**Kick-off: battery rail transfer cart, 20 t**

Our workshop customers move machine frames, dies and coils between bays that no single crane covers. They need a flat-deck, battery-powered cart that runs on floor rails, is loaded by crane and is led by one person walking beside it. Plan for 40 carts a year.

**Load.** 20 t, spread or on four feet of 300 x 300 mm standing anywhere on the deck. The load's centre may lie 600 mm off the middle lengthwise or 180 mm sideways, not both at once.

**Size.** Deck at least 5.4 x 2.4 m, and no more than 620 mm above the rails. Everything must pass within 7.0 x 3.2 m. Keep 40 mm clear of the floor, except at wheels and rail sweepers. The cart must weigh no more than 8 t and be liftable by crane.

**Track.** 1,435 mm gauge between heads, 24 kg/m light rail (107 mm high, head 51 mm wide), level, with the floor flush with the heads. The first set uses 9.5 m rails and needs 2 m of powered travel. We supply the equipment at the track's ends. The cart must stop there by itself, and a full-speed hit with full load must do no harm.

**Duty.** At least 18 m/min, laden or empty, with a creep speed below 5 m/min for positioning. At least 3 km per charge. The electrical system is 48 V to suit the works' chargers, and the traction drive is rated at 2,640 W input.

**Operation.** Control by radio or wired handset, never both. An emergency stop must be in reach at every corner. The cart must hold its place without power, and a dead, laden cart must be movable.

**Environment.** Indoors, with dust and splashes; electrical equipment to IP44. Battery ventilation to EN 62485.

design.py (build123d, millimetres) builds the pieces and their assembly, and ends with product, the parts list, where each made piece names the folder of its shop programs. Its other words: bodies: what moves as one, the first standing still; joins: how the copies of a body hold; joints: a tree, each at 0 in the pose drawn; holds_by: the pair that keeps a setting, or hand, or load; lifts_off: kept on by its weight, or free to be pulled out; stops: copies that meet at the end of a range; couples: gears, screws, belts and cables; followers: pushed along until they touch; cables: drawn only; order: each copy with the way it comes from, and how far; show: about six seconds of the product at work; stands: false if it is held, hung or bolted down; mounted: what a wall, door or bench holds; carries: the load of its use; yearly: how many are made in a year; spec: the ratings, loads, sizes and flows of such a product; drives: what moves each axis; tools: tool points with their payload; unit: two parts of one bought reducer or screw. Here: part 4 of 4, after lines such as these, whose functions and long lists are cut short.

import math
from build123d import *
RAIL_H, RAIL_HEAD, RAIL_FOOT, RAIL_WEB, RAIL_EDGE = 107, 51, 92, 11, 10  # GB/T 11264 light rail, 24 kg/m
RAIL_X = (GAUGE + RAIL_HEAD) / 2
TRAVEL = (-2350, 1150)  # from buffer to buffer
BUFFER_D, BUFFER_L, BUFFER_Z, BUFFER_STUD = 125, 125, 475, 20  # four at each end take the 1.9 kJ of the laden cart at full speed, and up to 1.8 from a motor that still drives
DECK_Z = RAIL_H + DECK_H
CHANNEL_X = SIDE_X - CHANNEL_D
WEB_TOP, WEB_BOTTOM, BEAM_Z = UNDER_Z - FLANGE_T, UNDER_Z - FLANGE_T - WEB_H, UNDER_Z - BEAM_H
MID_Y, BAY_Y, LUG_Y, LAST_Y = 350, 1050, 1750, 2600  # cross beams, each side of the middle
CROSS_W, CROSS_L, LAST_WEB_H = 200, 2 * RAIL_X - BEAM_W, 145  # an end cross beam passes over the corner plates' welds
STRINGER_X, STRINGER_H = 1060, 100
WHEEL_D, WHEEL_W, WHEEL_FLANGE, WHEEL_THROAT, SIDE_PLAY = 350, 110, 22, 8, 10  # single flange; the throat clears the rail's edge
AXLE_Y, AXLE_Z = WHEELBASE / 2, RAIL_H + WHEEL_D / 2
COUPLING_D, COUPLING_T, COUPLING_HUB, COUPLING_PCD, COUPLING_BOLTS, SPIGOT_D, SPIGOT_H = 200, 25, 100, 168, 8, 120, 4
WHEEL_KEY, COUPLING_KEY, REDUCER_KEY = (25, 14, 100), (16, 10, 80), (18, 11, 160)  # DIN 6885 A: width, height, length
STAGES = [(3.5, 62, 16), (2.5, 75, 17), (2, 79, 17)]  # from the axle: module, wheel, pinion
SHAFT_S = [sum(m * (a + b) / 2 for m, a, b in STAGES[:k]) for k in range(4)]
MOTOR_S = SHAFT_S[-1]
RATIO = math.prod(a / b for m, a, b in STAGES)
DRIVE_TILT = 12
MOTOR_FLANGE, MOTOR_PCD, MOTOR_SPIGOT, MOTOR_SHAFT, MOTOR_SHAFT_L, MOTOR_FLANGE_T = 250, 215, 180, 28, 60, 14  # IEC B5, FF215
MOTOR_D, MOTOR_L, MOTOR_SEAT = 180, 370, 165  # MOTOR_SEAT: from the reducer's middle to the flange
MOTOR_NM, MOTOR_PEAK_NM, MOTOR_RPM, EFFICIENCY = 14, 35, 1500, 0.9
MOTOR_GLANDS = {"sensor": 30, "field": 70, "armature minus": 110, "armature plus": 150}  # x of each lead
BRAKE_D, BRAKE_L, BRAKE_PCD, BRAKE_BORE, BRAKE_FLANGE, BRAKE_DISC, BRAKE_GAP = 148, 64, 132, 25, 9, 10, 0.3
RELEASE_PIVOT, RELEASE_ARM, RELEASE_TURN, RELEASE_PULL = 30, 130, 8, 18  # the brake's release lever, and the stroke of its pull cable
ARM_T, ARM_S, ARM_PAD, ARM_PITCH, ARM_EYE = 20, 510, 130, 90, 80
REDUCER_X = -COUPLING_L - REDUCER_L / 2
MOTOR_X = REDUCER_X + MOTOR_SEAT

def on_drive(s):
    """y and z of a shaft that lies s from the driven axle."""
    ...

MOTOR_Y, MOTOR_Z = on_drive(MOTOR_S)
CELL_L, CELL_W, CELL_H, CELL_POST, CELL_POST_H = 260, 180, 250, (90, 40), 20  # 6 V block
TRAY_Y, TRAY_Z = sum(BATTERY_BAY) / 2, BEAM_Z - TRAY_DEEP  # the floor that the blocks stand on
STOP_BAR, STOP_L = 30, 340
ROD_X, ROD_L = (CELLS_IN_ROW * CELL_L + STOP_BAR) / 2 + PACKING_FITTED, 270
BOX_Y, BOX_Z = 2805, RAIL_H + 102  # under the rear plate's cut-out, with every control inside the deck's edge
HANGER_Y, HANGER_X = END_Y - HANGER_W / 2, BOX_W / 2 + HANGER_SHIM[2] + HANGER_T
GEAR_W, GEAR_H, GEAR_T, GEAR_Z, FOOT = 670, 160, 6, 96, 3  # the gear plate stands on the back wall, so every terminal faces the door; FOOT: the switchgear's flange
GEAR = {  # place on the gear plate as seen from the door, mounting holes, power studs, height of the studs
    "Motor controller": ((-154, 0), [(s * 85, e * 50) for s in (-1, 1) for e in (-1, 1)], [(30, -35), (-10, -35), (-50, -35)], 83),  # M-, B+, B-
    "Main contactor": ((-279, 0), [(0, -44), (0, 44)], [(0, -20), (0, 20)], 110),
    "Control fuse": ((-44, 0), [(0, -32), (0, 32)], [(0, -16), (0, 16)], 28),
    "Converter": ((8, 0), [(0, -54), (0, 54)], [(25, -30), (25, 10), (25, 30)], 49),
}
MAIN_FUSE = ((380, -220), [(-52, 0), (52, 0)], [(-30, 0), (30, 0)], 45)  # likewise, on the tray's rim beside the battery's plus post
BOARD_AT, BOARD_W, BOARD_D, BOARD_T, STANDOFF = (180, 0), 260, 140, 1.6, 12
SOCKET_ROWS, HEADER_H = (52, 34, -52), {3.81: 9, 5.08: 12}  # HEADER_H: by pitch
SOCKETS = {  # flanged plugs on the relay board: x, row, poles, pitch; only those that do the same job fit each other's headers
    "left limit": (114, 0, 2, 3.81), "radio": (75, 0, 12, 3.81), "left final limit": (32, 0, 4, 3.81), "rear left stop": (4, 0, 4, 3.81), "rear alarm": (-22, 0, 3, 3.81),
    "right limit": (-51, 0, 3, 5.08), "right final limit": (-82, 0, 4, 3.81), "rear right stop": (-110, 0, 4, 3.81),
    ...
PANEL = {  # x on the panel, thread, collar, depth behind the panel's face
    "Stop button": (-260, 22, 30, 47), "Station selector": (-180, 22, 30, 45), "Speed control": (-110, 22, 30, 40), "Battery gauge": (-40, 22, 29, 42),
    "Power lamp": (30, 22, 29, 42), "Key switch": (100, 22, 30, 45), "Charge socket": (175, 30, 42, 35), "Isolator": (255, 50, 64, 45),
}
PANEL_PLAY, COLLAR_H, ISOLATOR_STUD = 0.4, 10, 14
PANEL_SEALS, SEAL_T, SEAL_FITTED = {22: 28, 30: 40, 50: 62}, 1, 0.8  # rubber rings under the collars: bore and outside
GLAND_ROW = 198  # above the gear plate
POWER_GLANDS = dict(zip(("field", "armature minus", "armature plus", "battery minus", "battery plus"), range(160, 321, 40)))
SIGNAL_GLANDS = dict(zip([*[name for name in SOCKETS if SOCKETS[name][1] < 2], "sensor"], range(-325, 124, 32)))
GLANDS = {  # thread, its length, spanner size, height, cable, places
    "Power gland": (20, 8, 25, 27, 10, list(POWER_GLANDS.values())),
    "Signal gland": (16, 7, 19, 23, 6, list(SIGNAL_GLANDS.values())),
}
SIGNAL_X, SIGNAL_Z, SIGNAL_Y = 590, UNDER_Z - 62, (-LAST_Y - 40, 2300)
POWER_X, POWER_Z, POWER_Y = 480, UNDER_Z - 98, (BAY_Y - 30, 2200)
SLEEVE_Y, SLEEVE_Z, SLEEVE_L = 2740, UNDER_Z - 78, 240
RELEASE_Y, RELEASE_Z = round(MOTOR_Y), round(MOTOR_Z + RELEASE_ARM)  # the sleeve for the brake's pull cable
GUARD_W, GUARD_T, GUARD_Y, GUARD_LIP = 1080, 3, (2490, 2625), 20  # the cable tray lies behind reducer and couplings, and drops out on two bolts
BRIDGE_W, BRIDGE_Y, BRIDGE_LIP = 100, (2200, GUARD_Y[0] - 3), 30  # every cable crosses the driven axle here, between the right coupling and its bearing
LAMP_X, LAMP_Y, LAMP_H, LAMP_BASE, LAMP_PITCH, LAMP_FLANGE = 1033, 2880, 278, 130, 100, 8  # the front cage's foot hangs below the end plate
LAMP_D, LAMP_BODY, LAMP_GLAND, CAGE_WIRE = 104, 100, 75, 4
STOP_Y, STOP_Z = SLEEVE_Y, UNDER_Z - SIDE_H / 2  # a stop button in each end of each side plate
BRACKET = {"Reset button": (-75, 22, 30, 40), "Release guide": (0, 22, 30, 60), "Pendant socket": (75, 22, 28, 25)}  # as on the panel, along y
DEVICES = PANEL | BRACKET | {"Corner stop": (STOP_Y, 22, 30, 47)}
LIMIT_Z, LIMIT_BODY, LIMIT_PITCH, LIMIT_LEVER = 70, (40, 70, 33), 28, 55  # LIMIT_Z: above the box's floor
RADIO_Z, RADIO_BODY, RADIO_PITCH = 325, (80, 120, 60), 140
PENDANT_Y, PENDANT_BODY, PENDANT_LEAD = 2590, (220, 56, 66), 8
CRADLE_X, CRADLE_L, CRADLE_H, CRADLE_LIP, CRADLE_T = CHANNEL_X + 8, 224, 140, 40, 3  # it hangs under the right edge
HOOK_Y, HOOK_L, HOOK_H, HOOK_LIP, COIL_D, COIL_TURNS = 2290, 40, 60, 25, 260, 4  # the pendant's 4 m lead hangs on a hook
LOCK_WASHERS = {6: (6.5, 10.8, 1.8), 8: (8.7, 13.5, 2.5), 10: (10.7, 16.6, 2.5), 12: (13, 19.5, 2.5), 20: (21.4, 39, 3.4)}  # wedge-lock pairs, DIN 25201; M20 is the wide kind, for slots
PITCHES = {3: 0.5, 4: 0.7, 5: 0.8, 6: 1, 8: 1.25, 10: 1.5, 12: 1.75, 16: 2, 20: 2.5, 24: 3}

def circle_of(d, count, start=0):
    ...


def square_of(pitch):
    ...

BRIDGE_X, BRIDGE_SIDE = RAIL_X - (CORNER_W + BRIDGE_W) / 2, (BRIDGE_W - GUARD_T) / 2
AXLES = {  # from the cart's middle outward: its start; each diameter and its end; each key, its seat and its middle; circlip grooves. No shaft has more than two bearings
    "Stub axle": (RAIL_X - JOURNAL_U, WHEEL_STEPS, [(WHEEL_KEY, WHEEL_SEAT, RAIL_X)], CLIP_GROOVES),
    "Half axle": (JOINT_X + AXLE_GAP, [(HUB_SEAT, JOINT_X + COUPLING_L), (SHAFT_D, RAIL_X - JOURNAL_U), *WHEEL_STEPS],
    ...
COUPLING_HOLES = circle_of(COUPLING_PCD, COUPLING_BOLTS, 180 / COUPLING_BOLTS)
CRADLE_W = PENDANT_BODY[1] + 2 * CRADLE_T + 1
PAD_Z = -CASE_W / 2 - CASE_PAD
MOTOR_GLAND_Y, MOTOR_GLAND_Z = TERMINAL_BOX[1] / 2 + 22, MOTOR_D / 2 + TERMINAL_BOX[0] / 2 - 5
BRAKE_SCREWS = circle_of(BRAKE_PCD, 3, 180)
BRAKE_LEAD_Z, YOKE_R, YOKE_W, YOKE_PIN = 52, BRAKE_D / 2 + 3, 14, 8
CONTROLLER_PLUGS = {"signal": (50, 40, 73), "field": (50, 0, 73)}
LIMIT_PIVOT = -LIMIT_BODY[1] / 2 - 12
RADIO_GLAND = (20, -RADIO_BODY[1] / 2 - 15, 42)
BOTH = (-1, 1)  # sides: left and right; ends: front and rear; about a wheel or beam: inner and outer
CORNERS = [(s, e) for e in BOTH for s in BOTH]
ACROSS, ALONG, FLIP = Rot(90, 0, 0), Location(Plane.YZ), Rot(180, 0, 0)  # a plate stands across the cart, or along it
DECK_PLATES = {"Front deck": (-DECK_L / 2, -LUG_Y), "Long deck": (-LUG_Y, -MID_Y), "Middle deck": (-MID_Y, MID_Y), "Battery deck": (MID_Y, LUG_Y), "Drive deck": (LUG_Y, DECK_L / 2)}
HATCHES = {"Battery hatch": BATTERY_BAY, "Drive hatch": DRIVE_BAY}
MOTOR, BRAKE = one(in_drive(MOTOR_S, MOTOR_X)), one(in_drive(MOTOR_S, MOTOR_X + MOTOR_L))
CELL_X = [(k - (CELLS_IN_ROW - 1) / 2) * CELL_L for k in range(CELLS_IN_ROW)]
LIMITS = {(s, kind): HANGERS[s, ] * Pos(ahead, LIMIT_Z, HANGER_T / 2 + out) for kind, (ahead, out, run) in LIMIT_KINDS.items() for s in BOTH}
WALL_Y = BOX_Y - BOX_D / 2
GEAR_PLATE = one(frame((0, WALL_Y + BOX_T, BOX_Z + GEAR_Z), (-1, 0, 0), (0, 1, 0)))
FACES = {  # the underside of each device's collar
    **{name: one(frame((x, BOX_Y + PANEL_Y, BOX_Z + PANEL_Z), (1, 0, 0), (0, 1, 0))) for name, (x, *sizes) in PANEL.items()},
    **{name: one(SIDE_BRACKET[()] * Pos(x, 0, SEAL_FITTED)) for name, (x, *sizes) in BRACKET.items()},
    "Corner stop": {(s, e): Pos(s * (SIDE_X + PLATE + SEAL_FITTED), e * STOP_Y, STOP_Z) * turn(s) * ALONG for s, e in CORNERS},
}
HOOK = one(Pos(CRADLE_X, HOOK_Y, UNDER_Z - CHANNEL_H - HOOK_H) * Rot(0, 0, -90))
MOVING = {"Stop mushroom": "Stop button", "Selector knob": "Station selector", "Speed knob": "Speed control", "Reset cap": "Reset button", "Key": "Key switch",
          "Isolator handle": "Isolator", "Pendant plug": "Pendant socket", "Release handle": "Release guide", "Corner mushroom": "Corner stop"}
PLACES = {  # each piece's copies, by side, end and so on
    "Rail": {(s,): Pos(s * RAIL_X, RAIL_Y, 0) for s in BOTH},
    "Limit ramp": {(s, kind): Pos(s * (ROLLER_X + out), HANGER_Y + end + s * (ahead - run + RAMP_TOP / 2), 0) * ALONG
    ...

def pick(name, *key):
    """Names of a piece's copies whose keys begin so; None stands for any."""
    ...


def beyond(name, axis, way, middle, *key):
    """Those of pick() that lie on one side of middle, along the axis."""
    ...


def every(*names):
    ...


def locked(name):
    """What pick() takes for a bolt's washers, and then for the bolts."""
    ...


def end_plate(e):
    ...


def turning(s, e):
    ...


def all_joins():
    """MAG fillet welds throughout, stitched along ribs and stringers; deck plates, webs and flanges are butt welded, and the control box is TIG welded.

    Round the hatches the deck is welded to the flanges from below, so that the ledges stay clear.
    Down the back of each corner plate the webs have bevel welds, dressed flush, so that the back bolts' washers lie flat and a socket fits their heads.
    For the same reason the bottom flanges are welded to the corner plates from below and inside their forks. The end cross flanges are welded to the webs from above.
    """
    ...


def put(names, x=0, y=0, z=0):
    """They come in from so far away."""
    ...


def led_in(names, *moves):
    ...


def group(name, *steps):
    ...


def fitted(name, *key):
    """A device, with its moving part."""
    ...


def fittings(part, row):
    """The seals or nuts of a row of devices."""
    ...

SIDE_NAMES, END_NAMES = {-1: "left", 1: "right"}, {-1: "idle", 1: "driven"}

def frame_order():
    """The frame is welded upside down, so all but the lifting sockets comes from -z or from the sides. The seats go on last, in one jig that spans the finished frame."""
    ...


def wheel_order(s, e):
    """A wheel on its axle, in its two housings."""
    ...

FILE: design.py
def wheelset_order():
    screws = [led_in(beyond(piece, 2, way, AXLE_Z, *key, s), [-s * 60, 0, 0], [0, 0, way * 300]) for piece, *key in locked("Coupling screw") for s in BOTH for way in BOTH]
    return [
        *[step for s, e in CORNERS for step in wheel_order(s, e)],
        group("floating shaft", put(pick("Floating shaft")), put(pick("Coupling key", None, 1, -1), z=40), *[put(pick("Recess coupling", s), x=s * 150) for s in BOTH]),
        group("driven wheelset", put(["@driven left wheel"]), put(["@floating shaft"], x=100), put(["@driven right wheel"], x=100), *screws)]


def box_order():
    """Gear plate and door are wired on the bench, and go in from the front."""
    return [
        group("switchgear", put(pick("Gear plate")), put(every(*GEAR, "Standoff"), y=150), put(pick("Gear screw"), y=150), put(pick("Relay board"), y=150), put(pick("Board screw"), y=150)),
        group("door", put(pick("Control panel")), put(pick("Door gasket"), y=-50), put(fittings("seal", PANEL), y=30), *[put(fitted(name), y=80) for name in PANEL], put(fittings("nut", PANEL), y=-80)),
        group("door frame", put(pick("Door frame")), put(pick("Door standoff"), y=-30)),
        group("gland wall", put(pick("Gland wall")), put(pick("Wall nut"), y=-30)),
        group("control box", put(pick("Box shell")), *[put(pick("Hanger nut", s), x=-s * 40) for s in BOTH], put(["@gland wall"], y=-50), put(pick("Box roof"), z=50), put(["@door frame"], y=50),
              *[put(pick(name, "wall"), y=-40) for name in GLANDS], *[put(pick(f"{name} nut"), y=350) for name in GLANDS],
              put(["@switchgear"], y=350), *[put(pick(*layer), y=350) for layer in locked("Gear plate bolt")], put(["@door"], y=80), put(pick("Door screw"), y=30))]


def whole_order():
    """The cart stays on trestles until its control box is hung and the glands are tight; the cable tray follows them."""
    return [
        *frame_order(), *wheelset_order(), *box_order(),
        group("torque arm", put(pick("Torque arm")), put(pick("Rubber bush"), x=-50)),
        group("brake motor", put(every("Motor frame", "Motor armature")), put(every("Brake body", "Brake disc", "Release lever"), x=80), *[put(pick(*layer), x=100) for layer in locked("Brake screw")]),
        group("tray", put(pick("Battery tray")), put(pick("Tray stop"), z=60), put(pick("Tie rod"), z=60),
              put(pick("Battery packing"), z=60), put(pick("Fuse nut"), z=-30), put(pick("Main fuse"), z=80), put(pick("Fuse screw"), z=80)),
        group("battery hatch", put(pick("Battery hatch")), put(pick("Battery hatch rib"), z=-50), put(pick("Hatch seal"), z=50)),
        group("drive hatch", put(pick("Drive hatch")), put(pick("Drive hatch rib"), z=-50)),
        group("cable tray", put(pick("Cable tray")), put(pick("Tray post"), z=60)),
        group("cart", put(["@frame"]),
              *[led_in(pick("Conduit bush", *key), [round(110 * v) for v in place.z_axis.direction], *[[-150, 0, 0]] * ("conduit" in key[0]),
                       [0, 0, 600 if "conduit" in key[0] and place.position.Y > 0 else -600]) for key, place in PLACES["Conduit bush"].items()],
              *[put([f"@{name}"], z=-450) for name in ("idle left wheel", "idle right wheel", "driven wheelset")],
              *[led_in(pick("Top shim", None, e), [0, e * 340, 0], [0, 0, -400]) for e in BOTH], put(pick("Back shim"), z=-350),
              *[put(pick(*layer), z=-250) for layer in locked("Top bolt")],
              *[led_in(pick(*layer, 1, e, way) + pick(*layer, -1, e, -way), [0, -e * 90, 0], [way * 60, 0, 0], [0, 0, -400])
                for layer in locked("Back bolt") for e in BOTH for way in BOTH],
              led_in(["@torque arm"], [0, 45, 0], [0, 0, -450]), *[put(pick(*layer), x=-70) for layer in locked("Arm bolt")],
              led_in(pick("Arm shim"), [0, 45, 0], [0, 0, -450]), led_in(pick("Arm pin"), [-110, 0, 0], [0, 25, 0], [0, 0, -450]),
              led_in(pick("Arm nut"), [40, 0, 0], [0, 25, 0], [0, 0, 400]), led_in(["@brake motor"], [80, 0, 0], [0, 0, -450]),
              *[led_in(beyond(piece, 2, way, MOTOR_Z, *key), [40, 0, 0], [0, 0, way * 400]) for piece, *key in locked("Motor bolt") for way in BOTH],
              put(["@tray"], z=-350), *[put(pick(*layer), z=-60) for layer in locked("Tray bolt")],
              *[put([copy for name in ("Alarm base", "Alarm lens", "Alarm cage") for copy in pick(name, s)], z=-300) for s in BOTH],
              *[put(pick(*layer), z=-300) for layer in locked("Alarm bolt")],
              put(["@control box"], y=450), put(pick("Hanger shim"), y=300), *[put(pick(*layer, s), x=s * 40) for layer in locked("Hanger bolt") for s in BOTH],
              put(["@cable tray"], z=-350), *[put(pick(*layer), z=-300) for layer in locked("Cable tray bolt")],
              put(pick("Nameplate"), y=-50), put(pick("Rivet"), y=-50)),
        put(every("Rail", "Limit ramp", "Buffer sole")), *[put(pick(name), z=600) for name in ("Buffer gusset", "Buffer plate")],
        *[put(pick("Buffer", None, e), y=-e * 50) for e in BOTH], put(["@cart"], z=300),
        *[put([battery], z=500) for battery in pick("Battery")], *[put(pick(name), z=300) for name in ("Battery clamp", "Rod washer", "Rod nut", "Post boot")],
        *[put(names, x=s * 70) for s, kind in LIMITS for names in (pick("Limit switch", s, kind) + pick("Limit lever", s, kind), pick("Limit screw", s, kind))],
        put(pick("Radio receiver"), x=-70), put(pick("Radio screw"), x=-70),
        *[step for s in BOTH for step in (put(pick("Signal gland", "channel", s), x=-s * 40), put(pick("Panel seal M22", "Corner stop", s), x=s * 30))],
        *[put(fitted("Corner stop", s, e), x=s * 80) for s, e in CORNERS],
        put(fittings("seal", BRACKET), x=100), *[put(fitted(name) + pick("Release strap") * (name == "Release guide"), x=150) for name in BRACKET], put(fittings("nut", BRACKET), x=-80), led_in(pick("Pendant"), [0, 0, 45], [100, 0, 0]),
        *[put([f"@{name.lower()}"], z=150) for name in HATCHES], put(every("Hatch screw", "Hatch plug", "Socket plug"), z=50),
        *[put(pick(name, None, e), y=e * 60) for e in BOTH for name in ("Sweeper tip", "Tip washer", "Tip bolt")],
        *[put(pick("Tip nut", None, e), y=-e * 60) for e in BOTH],
    ]


def cable(d, finish, through):
    return {"d": d, "finish": finish, "through": [[body, [round(v, 2) for v in p], [round(v, 4) for v in head]] for body, p, head in through]}


def rounded(d, *way):
    """A way on the frame through these corners, each rounded to over three diameters."""
    way = [Vector(p) for p in way]
    heads = [(b - a).normalized() for a, b in zip(way, way[1:])]
    through = [(way[0], heads[0])]
    for corner, before, after in zip(way[1:], heads, heads[1:]):
        back = 3.3 * d * math.tan(math.radians(before.get_angle(after)) / 2)
        through += [(corner - before * back, before), (corner + after * back, after)]
    return [("frame", p, head) for p, head in [*through, (way[-1], heads[-1])]]


def lead(d, finish, *way):
    return cable(d, finish, rounded(d, *way))


def spot(place, x=0, y=0, z=0):
    return tuple((place * Pos(x, y, z)).position)


def stud(name, k):
    (x, y), holes, studs, high = GEAR[name]
    return spot(GEAR_PLATE[()], x + studs[k][0], y + studs[k][1], GEAR_T + high)


def plug(name, shift=0):
    (x, y), (dx, dy, high) = GEAR["Motor controller"][0], CONTROLLER_PLUGS[name]
    return spot(GEAR_PLATE[()], x + dx + shift, y + dy, GEAR_T + high)


def socket(name, shift=0):
    x, row, poles, pitch = SOCKETS[name]
    return spot(GEAR_PLATE[()], BOARD_AT[0] + x + shift, BOARD_AT[1] + SOCKET_ROWS[row], GEAR_T + STANDOFF + BOARD_T + HEADER_H[pitch])


def terminal(name, shift=0, *key):
    return spot(FACES[name][key], shift, 0, -DEVICES[name][3])


def out_of(point, level):
    """A terminal in the box, and the corner at a level before the gland wall."""
    return [point, (point[0], WALL_Y + level, point[2])]


def into(point, level):
    return out_of(point, level)[::-1]


def to_door(name, level, reach, shift=0, run=25):
    """The way to a device on the door, with a bight to one side that lets the door be laid on the floor."""
    x, y, z = terminal(name, shift)
    return [(x + reach, WALL_Y + level, BOX_Z + 25), (x + reach, y - run, BOX_Z + 110), (x, y - run, z), (x, y, z)]


def through_wall(point, level, x):
    """From a terminal to its gland."""
    return [*out_of(point, level), (x, WALL_Y + level, ROW_Z)]


RED_CORE, BLACK_CORE, SHEATH = "red rubber", "black rubber", "grey rubber"
ROW_Z, LANE_Z = BOX_Z + GLAND_ROW, BOX_Z + GLAND_ROW + 12  # cables lie on the tray, or cross over those that do


def power_cables():
    """25 mm2 welding cable, but for the field's and the sensor's. The motor's four are tied in a bundle as far as the bridge; from there all are tied down."""
    post, rows, last = TRAY_Z + CELL_H + CELL_POST_H, [TRAY_Y + e * (CELL_W / 2 + CELL_POST[1]) for e in BOTH], CELL_X[-1] + CELL_POST[0]
    links = [((a + CELL_POST[0], y), (b - CELL_POST[0], y)) for y in rows for a, b in zip(CELL_X, CELL_X[1:])] + [((-last, rows[0]), (-last, rows[1]))]
    cables = [lead(10, BLACK_CORE, (*a, post), (*a, post + 40), (*b, post + 40), (*b, post)) for a, b in links]
    (x, y), holes, studs, high = MAIN_FUSE
    fused, live = [(x + dx, TRAY_Y + y + dy, BEAM_Z + high) for dx, dy in studs]
    cables.append(lead(10, RED_CORE, (last, rows[0], post), (last, rows[0], post + 40), (*live[:2], post + 40), live))

    def over_axle(name):
        """x on the bridge, and the way from there along the tray to its gland."""
        lane, gland = ["sensor", *POWER_GLANDS].index(name), (POWER_GLANDS | SIGNAL_GLANDS)[name]
        x, y = BRIDGE_X - BRIDGE_SIDE + 7 + 11 * lane, GUARD_Y[1] - 77 + 11 * lane
        return x, [(x, y, ROW_Z), (gland, y, ROW_Z)]

    plus, minus = POWER_GLANDS["battery plus"], POWER_GLANDS["battery minus"]
    for name, way, finish, start, ending in (
            ("battery plus", 1, RED_CORE, [fused, (*fused[:2], post + 60), (POWER_X, POWER_Y[0] - 80, POWER_Z + 8)],
             [(plus, WALL_Y + 165, ROW_Z), *to_door("Isolator", 165, -240, ISOLATOR_STUD, 48)]),
            ("battery minus", -1, BLACK_CORE, [(last, rows[1], post), (POWER_X, rows[1], POWER_Z - 8)], through_wall(stud("Motor controller", 2), 130, minus)[::-1])):
        x, onward = over_axle(name)
        cables.append(lead(10, finish, *start, (POWER_X, POWER_Y[1] + 55 + 8 * way, POWER_Z + 8 * way), (x, AXLE_Y + 20 * way, ROW_Z), *onward, *ending))
    top, mouth = MOTOR_Z + MOTOR_GLAND_Z, MOTOR_Y + MOTOR_GLAND_Y
    for lane, (name, d, finish, point, level) in enumerate((
            ("sensor", 6, SHEATH, plug("signal", 10), 110), ("field", 10, SHEATH, plug("field"), 145),
            ("armature minus", 10, BLACK_CORE, stud("Motor controller", 0), 130), ("armature plus", 10, RED_CORE, stud("Motor controller", 1), 130))):
        start, y, (x, onward) = MOTOR_GLANDS[name], mouth + 71 - 11 * lane, over_axle(name)
        cables.append(lead(d, finish, (start, mouth - 20, top), (start, y, top), (x - 230, y, top), (x - 70, y, ROW_Z), (x, y, ROW_Z), *onward,
                           *through_wall(point, level, onward[-1][0])[::-1]))
    return cables


def box_cables():
    """From part to part within the box."""
    def link(d, finish, start, end, level):
        return lead(d, finish, *out_of(start, level), *into(end, level))

    def door(d, finish, start, name, level, reach, shift=0, run=25):
        return lead(d, finish, *out_of(start, level), *to_door(name, level, reach, shift, run))

    def on_door(d, finish, first, second, level):
        return link(d, finish, terminal(*first), terminal(*second), level)

    minus, live, coil = stud("Motor controller", 2), stud("Main contactor", 1), spot(PLACES["Main contactor"][0, ], -23, 0, 52)
    return [
        door(10, RED_CORE, live, "Isolator", 153, -170, -ISOLATOR_STUD, 35),
        link(10, RED_CORE, stud("Main contactor", 0), stud("Motor controller", 1), 180),
        on_door(5, RED_CORE, ("Isolator", ISOLATOR_STUD), ("Charge socket", 5), 226),
        door(5, BLACK_CORE, minus, "Charge socket", 112, -150, 0, 20),
        link(3, RED_CORE, live, stud("Control fuse", 0), 138),
        door(3, RED_CORE, stud("Control fuse", 1), "Key switch", 100, -120, -5),
        door(3, RED_CORE, stud("Converter", 1), "Key switch", 120, -170, 0, 32),
        door(3, RED_CORE, plug("signal", -10), "Key switch", 190, -100, 5, 18),
        link(3, BLACK_CORE, stud("Converter", 2), minus, 105),
        on_door(3, RED_CORE, ("Key switch", 0), ("Battery gauge", 4), 235),
        door(3, BLACK_CORE, minus, "Battery gauge", 195, 120, -4),
        door(4, SHEATH, plug("signal", -4), "Speed control", 175, 110),
        link(4, SHEATH, socket("controller"), plug("signal", 3), 125),
        link(5, SHEATH, stud("Converter", 0), socket("supply"), 78),
        lead(4, SHEATH, *out_of(socket("contactor"), 60), (socket("contactor")[0], coil[1], BOX_Z + 4), (coil[0] + 22, coil[1], BOX_Z + 4), (coil[0] + 22, *coil[1:]), coil),
        *[door(4, SHEATH, socket("panel", shift), name, level, reach) for name, shift, level, reach in
          (("Stop button", 15, 130, 140), ("Station selector", 5, 145, -130), ("Power lamp", -5, 160, -130))],
        door(4, SHEATH, socket("panel", -15), "Charge socket", 185, -140, -5),
    ]

def signal_cables():
    """Sheathed control cable, with cores of 0.25 to 1 mm2. Each keeps to one lane across the tray, which two that run opposite ways may share."""
    def out(name, lane, x):
        """From its plug, through its gland, and along its lane to x."""
        gland, y, level = SIGNAL_GLANDS[name], GUARD_Y[1] - 2 - 8 * lane, 45 + 7 * lane if SOCKETS[name][1] else 65
        over = [(gland + 45, y, LANE_Z), (x, y, LANE_Z)] if x > gland else [(x, y, ROW_Z)]
        return [*through_wall(socket(name), level, gland), (gland, y, ROW_Z), *over]

    def on(way, *moves):
        """It goes on to each of these in turn; None keeps a coordinate."""
        for move in moves:
            way = [*way, tuple(old if new is None else new for old, new in zip(way[-1], move))]
        return way

    def to_bridge(name, lane):
        return out(name, lane, BRIDGE_X + BRIDGE_SIDE + 32 - 10 * lane)

    def to_limit(s, kind, lane):
        x, y, z = spot(LIMITS[s, kind], 0, LIMIT_BODY[1] / 2 + 3, LIMIT_BODY[2] / 2)
        return on(out(f"{SIDE_NAMES[s]} {kind}", lane, x), (None, y, None), (None, None, z))

    def to_end(name, lane, x, z):
        """Up to the sleeve in a beam's rear end."""
        return on(out(name, lane, x), (None, SLEEVE_Y, None), (None, None, z))

    def to_front(name, lane, z):
        """Through the signal conduit."""
        return on(to_bridge(name, lane), (None, AXLE_Y + 100 + z, None), (None, None, SIGNAL_Z + z), (SIGNAL_X, SIGNAL_Y[1] + 45, None), (None, SIGNAL_Y[0] - 30, None))

    def to_bracket(name, lane, device, y, z):
        """Through the sleeve of the brake's pull cable."""
        return on(to_bridge(name, lane), (None, BRIDGE_Y[0] - 50, None), (None, RELEASE_Y + y, RELEASE_Z + z), (STRINGER_X - 60, None, None),
                  (CHANNEL_X - 110, *terminal(device)[1:]), terminal(device))

    def to_lamp(s):
        return [(s * LAMP_X, -s * SLEEVE_Y, SLEEVE_Z), (s * LAMP_X, -s * (LAMP_Y - LAMP_GLAND + 20), SLEEVE_Z)]

    def stop(s, e):
        return terminal("Corner stop", 0, s, e)

    edge, ledge_y, ledge_z = GUARD_W / 2, -LAST_Y - 70, WEB_TOP - LAST_WEB_H + 4  # the front left stop's lead is tied along the first cross beam's flange
    return [lead(6, SHEATH, *way) for way in (
        to_limit(-1, "limit", 1), to_limit(-1, "final limit", 3), to_limit(1, "limit", 1), to_limit(1, "final limit", 2),
        on(out("radio", 2, -HANGER_X - RADIO_GLAND[2]), (None, HANGER_Y - RADIO_GLAND[0], None), (None, None, BOX_Z + RADIO_Z + RADIO_GLAND[1] + 12)),
        [*to_end("rear left stop", 4, 36 - edge, STOP_Z), stop(-1, 1)],
        [*to_end("rear alarm", 5, 14 - edge, SLEEVE_Z), *to_lamp(-1)],
        [*to_end("rear right stop", 3, edge - 14, STOP_Z), stop(1, 1)],
        [*on(to_front("front right stop", 4, 8), (None, -SLEEVE_Y, STOP_Z)), stop(1, -1)],
        [*on(to_front("front alarm", 5, 0), (None, -SLEEVE_Y, SLEEVE_Z)), *to_lamp(1)],
        [*on(to_front("front left stop", 6, -8)[:-1], (None, ledge_y, None), (None, None, ledge_z), (60 - SIGNAL_X, None, None), (None, -SLEEVE_Y, STOP_Z)), stop(-1, -1)],
        to_bracket("pendant", 7, "Pendant socket", 9, 0), to_bracket("reset", 8, "Reset button", 0, -9),
        on(to_bridge("brake", 9), (None, BRIDGE_Y[0] - 25, None), (MOTOR_X + MOTOR_L + BRAKE_LEAD_Z + 30, None, None),
           (MOTOR_X + MOTOR_L + BRAKE_LEAD_Z, None, MOTOR_Z), (None, MOTOR_Y + BRAKE_D / 2 + 2, None)),
    )]


def release_cable():
    """The pull cable from the brake's lever, through the right beam, to its handle."""
    eye, end, ahead = spot(BRAKE[()], RELEASE_ARM, 0, RELEASE_PIVOT + YOKE_W / 2), terminal("Release guide"), (1, 0, 0)
    sheath = rounded(6, (MOTOR_X + MOTOR_L + BRAKE_L, *eye[1:]), (STRINGER_X - 60, *eye[1:]), (end[0] - 50, *end[1:]), end)
    return cable(6, BLACK_CORE, [("release lever", eye, ahead), *sheath, ("release handle", (end[0] + COLLAR_H, *end[1:]), ahead)])


def pendant_lead():
    """From its plug outside the rail, in a coil on its hook, to the pendant. Its eight cores are screened, with the screens on minus, so a crush blows the stop loop's fuse."""
    start, radius, pitch = spot(FACES["Pendant socket"][()], z=42), COIL_D / 2, PENDANT_LEAD + 2
    x, y, z = spot(HOOK[()], 0, CRADLE_W - CRADLE_T - pitch, PENDANT_LEAD / 2 + 2)
    way = rounded(PENDANT_LEAD, start, (start[0] + 42, *start[1:]), (start[0] + 42, start[1] + 70, z), (x, y - 50, z), (x, y, z))
    for k in range(1, 8 * COIL_TURNS + 1):
        across, up = math.sin(k * math.pi / 4), math.cos(k * math.pi / 4)
        way.append(("frame", (x - k * pitch / 8, y + radius * across, z - radius + radius * up), (0, up, -across)))
    tail = [("frame", spot(PLACES["Pendant"][0, ], PENDANT_BODY[0] / 2 + out, 0, PENDANT_BODY[2] / 2), (0, 1, 0)) for out in (45, 25)]
    return cable(PENDANT_LEAD, BLACK_CORE, [*way, ("frame", (x - COIL_TURNS * pitch, y + HOOK_L, z), (0, 1, 0)), *tail])


YELLOW, BLACK, GREY = "#d98c14 paint", "black paint", "light grey paint"


def made(names, material, finish):
    return {name: {"folder": name.lower().replace(" ", "_"), "material": material, "finish": finish} for name in names}


def bought(name, finish, material, grams, *threads):
    return {"bought": name, "finish": finish, "material": material, "grams": grams} | ({"threads": list(threads)} if threads else {})


def thread(male, d, start, end, at=(0, 0), pitch=None):
    return {"male": male, "d": d, "pitch": pitch or PITCHES[d], "from": [*at, start], "to": [*at, end]}


def panel_device(name):
    x, d, collar, deep = DEVICES[name]
    finish, material, grams = {"Power lamp": ("green plastic", "PA6", 40), "Isolator": ("black plastic", "PA6", 250), "Release guide": ("zinc steel", "steel", 190)}.get(name, ("black plastic", "PA6", 40))
    return bought(SOLD_AS[name], finish, material, grams, thread(True, d, 0, -deep if name == "Release guide" else 8 - deep, pitch=1.5))


REDUCER_NAME = f"three-stage helical reducer, {RATIO:.1f} to 1, 3000 N m, hollow shaft 60, IEC B5 250 input"
MOTOR_NAME = "separately excited DC traction motor 48 V 2.2 kW 1500 rpm, with speed sensor, IP44, flange B5 250"
BRAKE_NAME = "spring-applied brake 32 N m, 24 V 40 W, bore 25, flange, hand release with 1 NC switch"
COUPLING_NAME = "crowned-tooth gear coupling half, 4000 N m, bore 55, flange 200 tapped 8 x M12"
BEARING_NAME = "spherical roller bearing 22216, 80 x 140 x 33"
ALARM_NAME = "caged sound and light alarm lamp 24 V 10 W"
LIMIT_NAME = "roller lever limit switch, 2 NC with positive opening, 24 V 3 A, IP65"
GLAND_GRIP = {16: "4.5 to 10", 20: "7 to 13"}
SOLD_AS = {
    "Pendant socket": "circular connector M22, 9 poles, keyed socket and plug, IP65", "Stop button": "latching mushroom stop button 22 mm, 2 NC, 24 V 3 A, IP65",
    "Corner stop": "one-piece emergency stop button M22 with lead, 40 mm head, twist release, 2 NC, 24 V 3 A, IP65",
    "Station selector": "selector switch 22 mm, 3 positions, 4 NO, 24 V 3 A, IP65", "Battery gauge": "battery charge gauge 22 mm, 48 V, IP65",
    "Speed control": "panel potentiometer 22 mm, 5k, with knob, IP65", "Power lamp": "signal lamp 22 mm, LED, 24 V, green, IP65",
    "Reset button": "push button 22 mm, momentary, 1 changeover contact, IP65", "Key switch": "panel key switch 22 mm, 2 positions, 1 NO, 48 V 6 A, IP65",
    "Charge socket": "charge socket M30, 2 poles 48 V 30 A, fused, with 1 NC pilot contact and cap, IP65", "Isolator": "battery isolator switch 48 V 200 A, IP65",
    "Release guide": "spring-return T handle M22 with its pull cable, stroke 18, and a webbing strap 25 x 600",
}
FASTENERS = {
    "Hatch screw": "ISO10642 M10x25", "Rivet": "RIVET 4x14", "Tip washer": "ISO7089 M8", "Tip bolt": "ISO4017 M8x30", "Tip nut": "ISO7040 M8",
    "Coupling screw": "ISO4762 M12x30", "Cover bolt": "ISO4017 M10x100", "Fuse nut": "CLINCH M5", "Fuse screw": "ISO7045 M5x10", "Top bolt": "ISO4017 M20x55",
    "Back bolt": "ISO4017 M20x65", "Motor bolt": "ISO4017 M12x35", "Brake screw": "ISO4762 M6x75", "Arm bolt": "ISO4017 M12x40", "Arm pin": "ISO4017 M20x90",
    "Arm nut": "ISO7040 M20", "Tray bolt": "ISO4017 M10x20", "Tie rod": f"ROD M10x{ROD_L}", "Rod washer": "ISO7089 M10", "Rod nut": "ISO7040 M10",
    "Hanger bolt": "ISO4017 M6x20", "Hanger nut": "CLINCH M6", "Door standoff": "STANDOFF M5x8", "Door screw": "ISO7045 M5x10", "Gear plate bolt": "ISO4017 M6x16",
    "Gear screw": "ISO7045 M5x8", "Board screw": "ISO7045 M3x6", "Limit screw": "ISO7045 M5x40", "Radio screw": "ISO7045 M5x10", "Alarm bolt": "ISO4017 M8x20",
    "Wall nut": "CLINCH M6", "Hatch plug": "ISO4026 M12x12", "Socket plug": "ISO4026 M24x20", "Cable tray bolt": "ISO4017 M10x80",
}
PIECES = {
    **made([*DECK_PLATES, *HATCHES, "Battery hatch rib", "Drive hatch rib", "Front plate", "Rear plate", "Side plate", "Side channel", "Sweeper post", "Top flange", "Bottom flange",
            "Middle web", "End web", "Diaphragm", "End diaphragm", "Corner plate", "Seat gusset", "Top seat", "Back seat", "Cross flange", "Tapped flange", "Cross web",
            "End cross web", "Deck rib", "Long rib", "Outrigger", "Lifting lug", "End outrigger", "Stringer", "Signal conduit", "Power conduit", "Cable sleeve", "Arm fork",
            "Box hanger", "Lamp pad", "Brake web", "Lifting socket", "Cable tray", "Side bracket", "Pendant cradle", "Cradle end", "Lead hook", "Limit ramp", "Buffer plate",
            "Buffer gusset", "Buffer sole", "Left side channel", "Vent tube", "Cable bridge", "Tray post", "Switch block", "End cross flange"], "mild steel S235", YELLOW),
    **made(["Torque arm", "Battery tray", "Tray stop", "Battery clamp"], "mild steel S235", BLACK),
    **made(["Nameplate"], "aluminium 5052-H32", YELLOW),
    **made(["Sweeper tip"], "rubber NBR", "black rubber"),
    **made(["Wheel"], "alloy steel 42CrMo4", "dark grey paint"),
    **made([*AXLES, "Recess coupling", "Spacer"], "steel C45", "blackened steel"),
    **made(["Bearing housing"], "ductile iron", BLACK),
    **made(["Wheel cover", "Blind cover", "Axle cover"], "mild steel S235", BLACK),
    **made(["Locating ring"], "steel DC01", "steel"),
    **made(["Top shim", "Back shim"], "galvanised steel DX51D", "zinc steel"),
    **made(["Box shell", "Box roof", "Gland wall", "Control panel"], "steel DC01", GREY),
    **made(["Door frame"], "mild steel S235", GREY),
    **made(["Door gasket", "Battery packing"], "foam", "black foam"),
    **made(["Gear plate"], "mild steel S235", "zinc steel"),
    **made(["Relay board"], "FR4", "green"),
    **{name: {"bought": size} for name, size in FASTENERS.items()},
    **{f"Lock washer M{d}": bought(f"wedge-lock washer pair M{d}, DIN 25201, {bore} x {outside} x {t}", "zinc steel", "steel", round((outside ** 2 - bore ** 2) * t * 0.006, 1))
       for d, (bore, outside, t) in LOCK_WASHERS.items()},
    "Arm shim": bought("shim ring 20 x 28 x 2, steel, DIN 988", "steel", "steel", 4.7),
    "Hanger shim": bought("large washer ISO7093 M6, 18 x 1.6", "zinc steel", "steel", 2.8),
    "Rail": bought("light rail 24 kg/m, GB/T 11264, 9.5 m", "#4a4640 paint", "steel", 232000),
    "Buffer": bought("cellular polyurethane crane buffer 125 x 125, 1.2 kJ, stud M16", "black rubber", "rubber", 1200, thread(True, 16, 0, -BUFFER_STUD)),
    "Hatch seal": bought("self-adhesive EPDM sponge strip 10 x 4.5", "black foam", "foam", 30),
    "Coupling hub": bought(COUPLING_NAME, "blackened steel", "steel C45", 3000),
    "Coupling sleeve": bought(COUPLING_NAME, "blackened steel", "steel C45", 7200, *[thread(False, 12, 0, COUPLING_T, at) for at in COUPLING_HOLES]),
    **{name: bought("parallel key DIN6885 A {} x {} x {}, steel C45".format(*key), "bright steel", "steel C45", round(math.prod(key) * 0.0075))
       for name, key in {"Wheel key": WHEEL_KEY, "Coupling key": COUPLING_KEY, "Reducer key": REDUCER_KEY}.items()},
    "Bearing inner ring": bought(BEARING_NAME, "bright steel", "bearing steel 100Cr6", 1300),
    "Bearing outer ring": bought(BEARING_NAME, "bright steel", "bearing steel 100Cr6", 800),
    "Circlip": bought("shaft circlip DIN 471 80 x 2.5, groove 76.5 x 2.65", "blackened steel", "spring steel", 28) | {"flexible": True},
    "Wheel seal": bought("rotary shaft seal 100 x 120 x 12, type A, nbr", "black rubber", "rubber", 90),
    "Axle seal": bought("rotary shaft seal 70 x 90 x 10, type A, nbr", "black rubber", "rubber", 55),
    "Grease nipple": bought("grease nipple M8x1, DIN 71412 A, straight", "zinc steel", "zinc steel", 4.4, thread(True, 8, -5.5, 0, pitch=1)),
    "Reducer case": bought(REDUCER_NAME, "#2f5d8c paint", "cast iron", 74000, *[thread(False, 12, MOTOR_SEAT, MOTOR_SEAT - 20, (MOTOR_S + x, y)) for x, y in circle_of(MOTOR_PCD, 4, 45 + DRIVE_TILT)],
                           *[thread(False, 12, PAD_Z, PAD_Z + 26, (MOTOR_S + x, y)) for x, y in square_of(ARM_PITCH)]),
    **{name: bought(REDUCER_NAME, "bright steel", "case-hardening steel 16MnCr5", grams)
       for name, grams in {"Reducer output": 19000, "Slow lay shaft": 11000, "Fast lay shaft": 6000, "Reducer input": 2000}.items()},
    "Motor frame": bought(MOTOR_NAME, "#2f5d8c paint", "steel", 38000, *[thread(False, 6, MOTOR_L, MOTOR_L - 16, at) for at in BRAKE_SCREWS]),
    "Motor armature": bought(MOTOR_NAME, "copper", "steel", 17000),
    "Brake body": bought(BRAKE_NAME, "zinc steel", "mild steel S235", 5100),
    "Brake disc": bought(BRAKE_NAME, "black plastic", "steel", 415),
    "Release lever": bought(BRAKE_NAME, "zinc steel", "mild steel S235", 200),
    "Rubber bush": bought("bonded rubber and steel bush 20 x 45 x 30", "black rubber", "steel", 150),
    "Battery": bought("sealed lead-acid traction battery 6 V 210 Ah, with lifting handle", "dark grey plastic", "ABS", 32000),
    "Post boot": bought("push-on battery terminal boot", "black rubber", "rubber", 8),
    "Motor controller": bought("four-quadrant controller for separately excited motors, 48 V 200 A, with speed loop, regenerative braking and brake output", "aluminium", "aluminium", 1900),
    "Main contactor": bought("main contactor 48 V 150 A, coil 24 V 12 W, with 1 NC mirror contact", "black plastic", "steel", 700),
    "Main fuse": bought("fuse 125 A 80 V in its covered holder", "black plastic", "PBT-GF30", 150),
    "Converter": bought("DC converter 48 V to 24 V 10 A", "aluminium", "aluminium", 500),
    "Control fuse": bought("fuse 6 A 80 V in its holder", "black plastic", "PBT-GF30", 25),
    "Standoff": bought("male-female hexagon standoff M3 x 12 + 5, brass", "brass", "brass C360", 2.5, thread(True, 3, 0, -5), thread(False, 3, STANDOFF, STANDOFF - 7)),
    **{name: panel_device(name) for name in DEVICES},
    **{name: bought(SOLD_AS[MOVING[name]], finish, "PA6", 15) for name, finish in
       {"Stop mushroom": "red plastic", "Corner mushroom": "red plastic", "Selector knob": "black plastic", "Speed knob": "black plastic", "Reset cap": "blue plastic", "Key": "chrome",
        "Isolator handle": "red plastic", "Pendant plug": "chrome"}.items()},
    "Release handle": bought(SOLD_AS["Release guide"], "red paint", "steel", 100),
    "Release strap": bought(SOLD_AS["Release guide"], "red plastic", "PA6", 30),
    **{f"Panel nut M{d}": bought(f"panel nut M{d} x 1.5, nylon", "grey plastic", "PA6", d / 8, thread(False, d, 0, -5, pitch=1.5)) for d in PANEL_SEALS},
    **{f"Panel seal M{d}": bought(f"flat sealing ring {d} x {outside} x {SEAL_T}, nbr", "black rubber", "rubber", d / 50) for d, outside in PANEL_SEALS.items()},
    **{name: bought(f"nylon cable gland M{d} x 1.5 with sealing ring, IP68, grips {GLAND_GRIP[d]} mm", "light grey plastic", "PA6", d / 2, thread(True, d, 0, -length, pitch=1.5))
       for name, (d, length, *sizes) in GLANDS.items()},
    **{f"{name} nut": bought(f"gland locknut M{d} x 1.5, nylon", "light grey plastic", "PA6", d / 10, thread(False, d, 0, -5, pitch=1.5)) for name, (d, *sizes) in GLANDS.items()},
    "Conduit bush": bought("barbed push-in end bush for tube 40 x 2, nylon", "black plastic", "PA6", 6),
    "Limit switch": bought(LIMIT_NAME, "#2f5d8c paint", "zinc", 220),
    "Limit lever": bought(LIMIT_NAME, "zinc steel", "steel", 50),
    "Radio receiver": bought("radio remote control receiver 24 V 3 W, with two stop relays, a changeover start relay, three dry contacts and aerial", "orange plastic", "PA6-GF30", 500),
    "Alarm base": bought(ALARM_NAME, "#66705f paint", "aluminium A380", 900),
    "Alarm lens": bought(ALARM_NAME, "red plastic", "PC", 300),
    "Alarm cage": bought(ALARM_NAME, GREY, "steel", 150),
    "Pendant": bought("control pendant, 2 NC stop button and two-step forward and reverse keys, 24 V 3 A", "orange plastic", "ABS", 450),
}
PIECES["Tray stop"]["threads"] = [thread(False, 10, 0, STOP_BAR)]

SHAFTS = {"slow lay shaft": ["Slow lay shaft-1"], "fast lay shaft": ["Fast lay shaft-1"], "motor shaft": ["Reducer input-1", "Motor armature-1", "Brake disc-1"]}
CONTROLS = {  # the moving part of a bought switch: its copy, its kind of joint, a point on its axis, its range
    "panel stop": ("Stop mushroom-1", "slide", FACES["Stop button"][()], (-5, 0)),
    **{f"{'front' if e < 0 else 'rear'} {SIDE_NAMES[s]} stop": (*pick("Corner mushroom", s, e), "slide", FACES["Corner stop"][s, e], (-5, 0)) for s, e in CORNERS},
    "reset": ("Reset cap-1", "slide", FACES["Reset button"][()], (-4, 0)),
    "selector": ("Selector knob-1", "hinge", FACES["Station selector"][()], (-45, 45)),  # pendant, off, radio
    "speed knob": ("Speed knob-1", "hinge", FACES["Speed control"][()], (-135, 135)),
    "key": ("Key-1", "hinge", FACES["Key switch"][()], (0, 90)),
    "isolator": ("Isolator handle-1", "hinge", FACES["Isolator"][()], (0, 90)),
    "release handle": ("Release handle-1", "slide", FACES["Release guide"][()], (0, RELEASE_PULL)),
    "release lever": ("Release lever-1", "hinge", BRAKE[()] * Pos(0, 0, RELEASE_PIVOT) * ACROSS, (0, RELEASE_TURN)),
    # a lever is sprung to its middle and swings 70 degrees either way; only the side that its ramp uses is listed
    **{f"{SIDE_NAMES[s]} {kind}": (*pick("Limit lever", s, kind), "hinge", place * Pos(0, LIMIT_PIVOT), (-70, 0)) for (s, kind), place in LIMITS.items()},
}
WHEELSETS = {"left idle axle": (-1, -1), "right idle axle": (1, -1), "driven axle": (None, 1)}
BODIES = {**{name: turning(*key) for name, key in WHEELSETS.items()}, **SHAFTS, **{name: [control[0]] for name, control in CONTROLS.items()}}
BODIES["driven axle"] += pick("Reducer output")
BODIES["release handle"] += pick("Release strap")
CAST_IN = every("Rail", "Limit ramp", "Buffer sole")
TRACK = CAST_IN + every("Buffer plate", "Buffer gusset", "Buffer")
GEAR_TRAIN = list(zip(["driven axle", *SHAFTS], every("Reducer output", "Slow lay shaft", "Fast lay shaft", "Reducer input")))
# The load is spread, or stands on four feet of 300 x 300 at least. Its centre lies in the rhombus that reaches 700 along the deck and 220 across it from the middle;
# no wheel then bears over 81 kN, the rating of a 350 wheel on this rail
PAYLOAD_KG = 20000
AXLE_NM, AXLE_PEAK_NM = [round(nm * RATIO * EFFICIENCY) for nm in (MOTOR_NM, MOTOR_PEAK_NM)]
DEGREES_A_MM = 360 / (math.pi * WHEEL_D)

product = {
    "name": "Rail transfer cart",
    "yearly": 40,
    "pieces": PIECES,
    "bodies": {"track": TRACK, "frame": [copy for copy in every(*PLACES) if not any(copy in body for body in (TRACK, *BODIES.values()))], **BODIES},
    "joins": all_joins(),
    "joints": [
        {"name": "travel", "type": "slide", "on": "track", "moves": "frame", "at": [0, 0, RAIL_H], "axis": [0, 1, 0], "range": list(TRAVEL), "lifts_off": True},
        *[{"name": name, "type": "hinge", "on": "frame", "moves": name, "at": [(s or 0) * RAIL_X, e * AXLE_Y, AXLE_Z], "axis": [-1, 0, 0]} for name, (s, e) in WHEELSETS.items()],
        *[{"name": name, "type": "hinge", "on": "frame", "moves": name, "at": [REDUCER_X, *on_drive(s)], "axis": [-1, 0, 0]} for name, s in zip(SHAFTS, SHAFT_S[1:])],
        *[{"name": name, "type": kind, "on": "frame", "moves": name, "at": list(place.position), "axis": [round(v) for v in place.z_axis.direction], "range": list(span)}
          | ({"holds_by": fitted("Release guide")} if name == "release handle" else {}) for name, (copy, kind, place, span) in CONTROLS.items()],
    ],
    "stops": [{"joint": "travel", "at": end, "between": end_plate(e) + pick("Buffer", 1, e, 1)} for e, end in zip(BOTH, TRAVEL)],
    "couples": [
        *[{"follows": name, "drive": "travel", "between": pick("Wheel", s or -1, e) + pick("Rail", s or -1), "friction": True, "ratio": DEGREES_A_MM} for name, (s, e) in WHEELSETS.items()],
        {"follows": "release lever", "drive": "release handle", "cable": True, "ratio": RELEASE_TURN / RELEASE_PULL},
        *[{"follows": fast, "drive": slow, "ratio": -wheel / pinion, "between": [small, large], "unit": True}
          for (slow, large), (fast, small), (module, wheel, pinion) in zip(GEAR_TRAIN, GEAR_TRAIN[1:], STAGES)],
    ],
    "followers": [{"joint": f"{SIDE_NAMES[s]} {kind}", "between": pick("Limit lever", s, kind) + pick("Limit ramp", s, kind), "toward": 1} for s, kind in LIMITS],
    # the motor turns the driven axle, whose wheels the cart's weight presses on the rails; its drive is listed at the travel
    "drives": [{"joint": "travel", "by": ["Motor frame-1", "Motor armature-1"], "rated": round(AXLE_NM / WHEEL_D * 2000), "peak": round(AXLE_PEAK_NM / WHEEL_D * 2000),
                "speed": round(MOTOR_RPM * 6 / RATIO / DEGREES_A_MM), "brake": True}],
    "tools": [{"on": "Middle deck-1", "at": [0, 0, DECK_Z], "payload_kg": PAYLOAD_KG}],
    # 48 V, eight 6 V 210 Ah blocks in series, 55 A rated and 140 A peak, on 25 mm2: battery, 125 A fuse beside it, power conduit, isolator, main contactor, controller B+,
    #   armature, controller M-; controller B- returns to the battery. The controller's own bridge feeds the field, 8 A on 2 x 2.5 mm2, and the speed sensor has a cable to its plug.
    #   It is set to 140 A, to 1500 rpm with any load, and to 0.3 m/s2 up and down, which the empty cart's wheels grip. It brakes into the battery, and reverses only from rest.
    #   The charge socket lies behind the fuse and before the isolator. Neither pole touches the frame, and no mains comes aboard, so nothing is earthed.
    # 48 V, 6 A: control fuse, key switch, then the converter, the gauge and the controller's logic. A key's first step creeps at 3 m/min; the speed control sets its second.
    # 24 V, 10 A, from the converter to the relay board, which has a plug and a cable for each of these:
    #   the stop loop's plus, fused at 2 A, through the charge socket's pilot, and its minus through the brake's release switch
    #   two stop channels, one on plus and one on minus, each through the four corner stops, both final limits, the pendant's stop and the panel's, whichever station is chosen;
    #     then through the radio's stop relays, which the selector bridges only on "pendant", where the receiver is off. The pendant stays plugged in
    #   each channel holds a relay with guided contacts; the two in series feed the main contactor's coil, 0.5 A, the controller's enable and the brake
    #   reset, from the side bracket or the handset's start key: only with both direction keys up, and with the contactor's mirror contact and those relays seen to have dropped
    #   forward, reverse and fast, from the chosen station alone: each direction from its key, through its working limit, to the controller
    #   the brake's coil, 1.7 A, through a third guided relay, which the controller drops once the cart stands; both alarms, 0.4 A each, while a direction is on
    #   a cart that has run onto a final limit stays dead, and is towed back with its brake released by hand
    # The cart has no fan. Radio handset and charger stay off the cart.
    "cables": power_cables() + box_cables() + signal_cables() + [release_cable(), pendant_lead()],
    "order": whole_order(),
    "show": [{"light": True, "seconds": 0.3}, {"move": {"travel": 750}, "seconds": 2.3}, {"move": {"travel": -1050}, "seconds": 5.3}],
    "carries": [{"on": every(*DECK_PLATES), "newtons": PAYLOAD_KG * 9.81}],
    "stands": False,  # the track is cast into the floor; the cart stands on it by its weight
    "mounted": CAST_IN,
    "spec": {"grams": 7000000 + 1280000, "volts": 48, "watts": 2640, "ip": 44},  # the cart's 7 t are an estimate; rails, ramps and buffer stands add 1280 kg
}
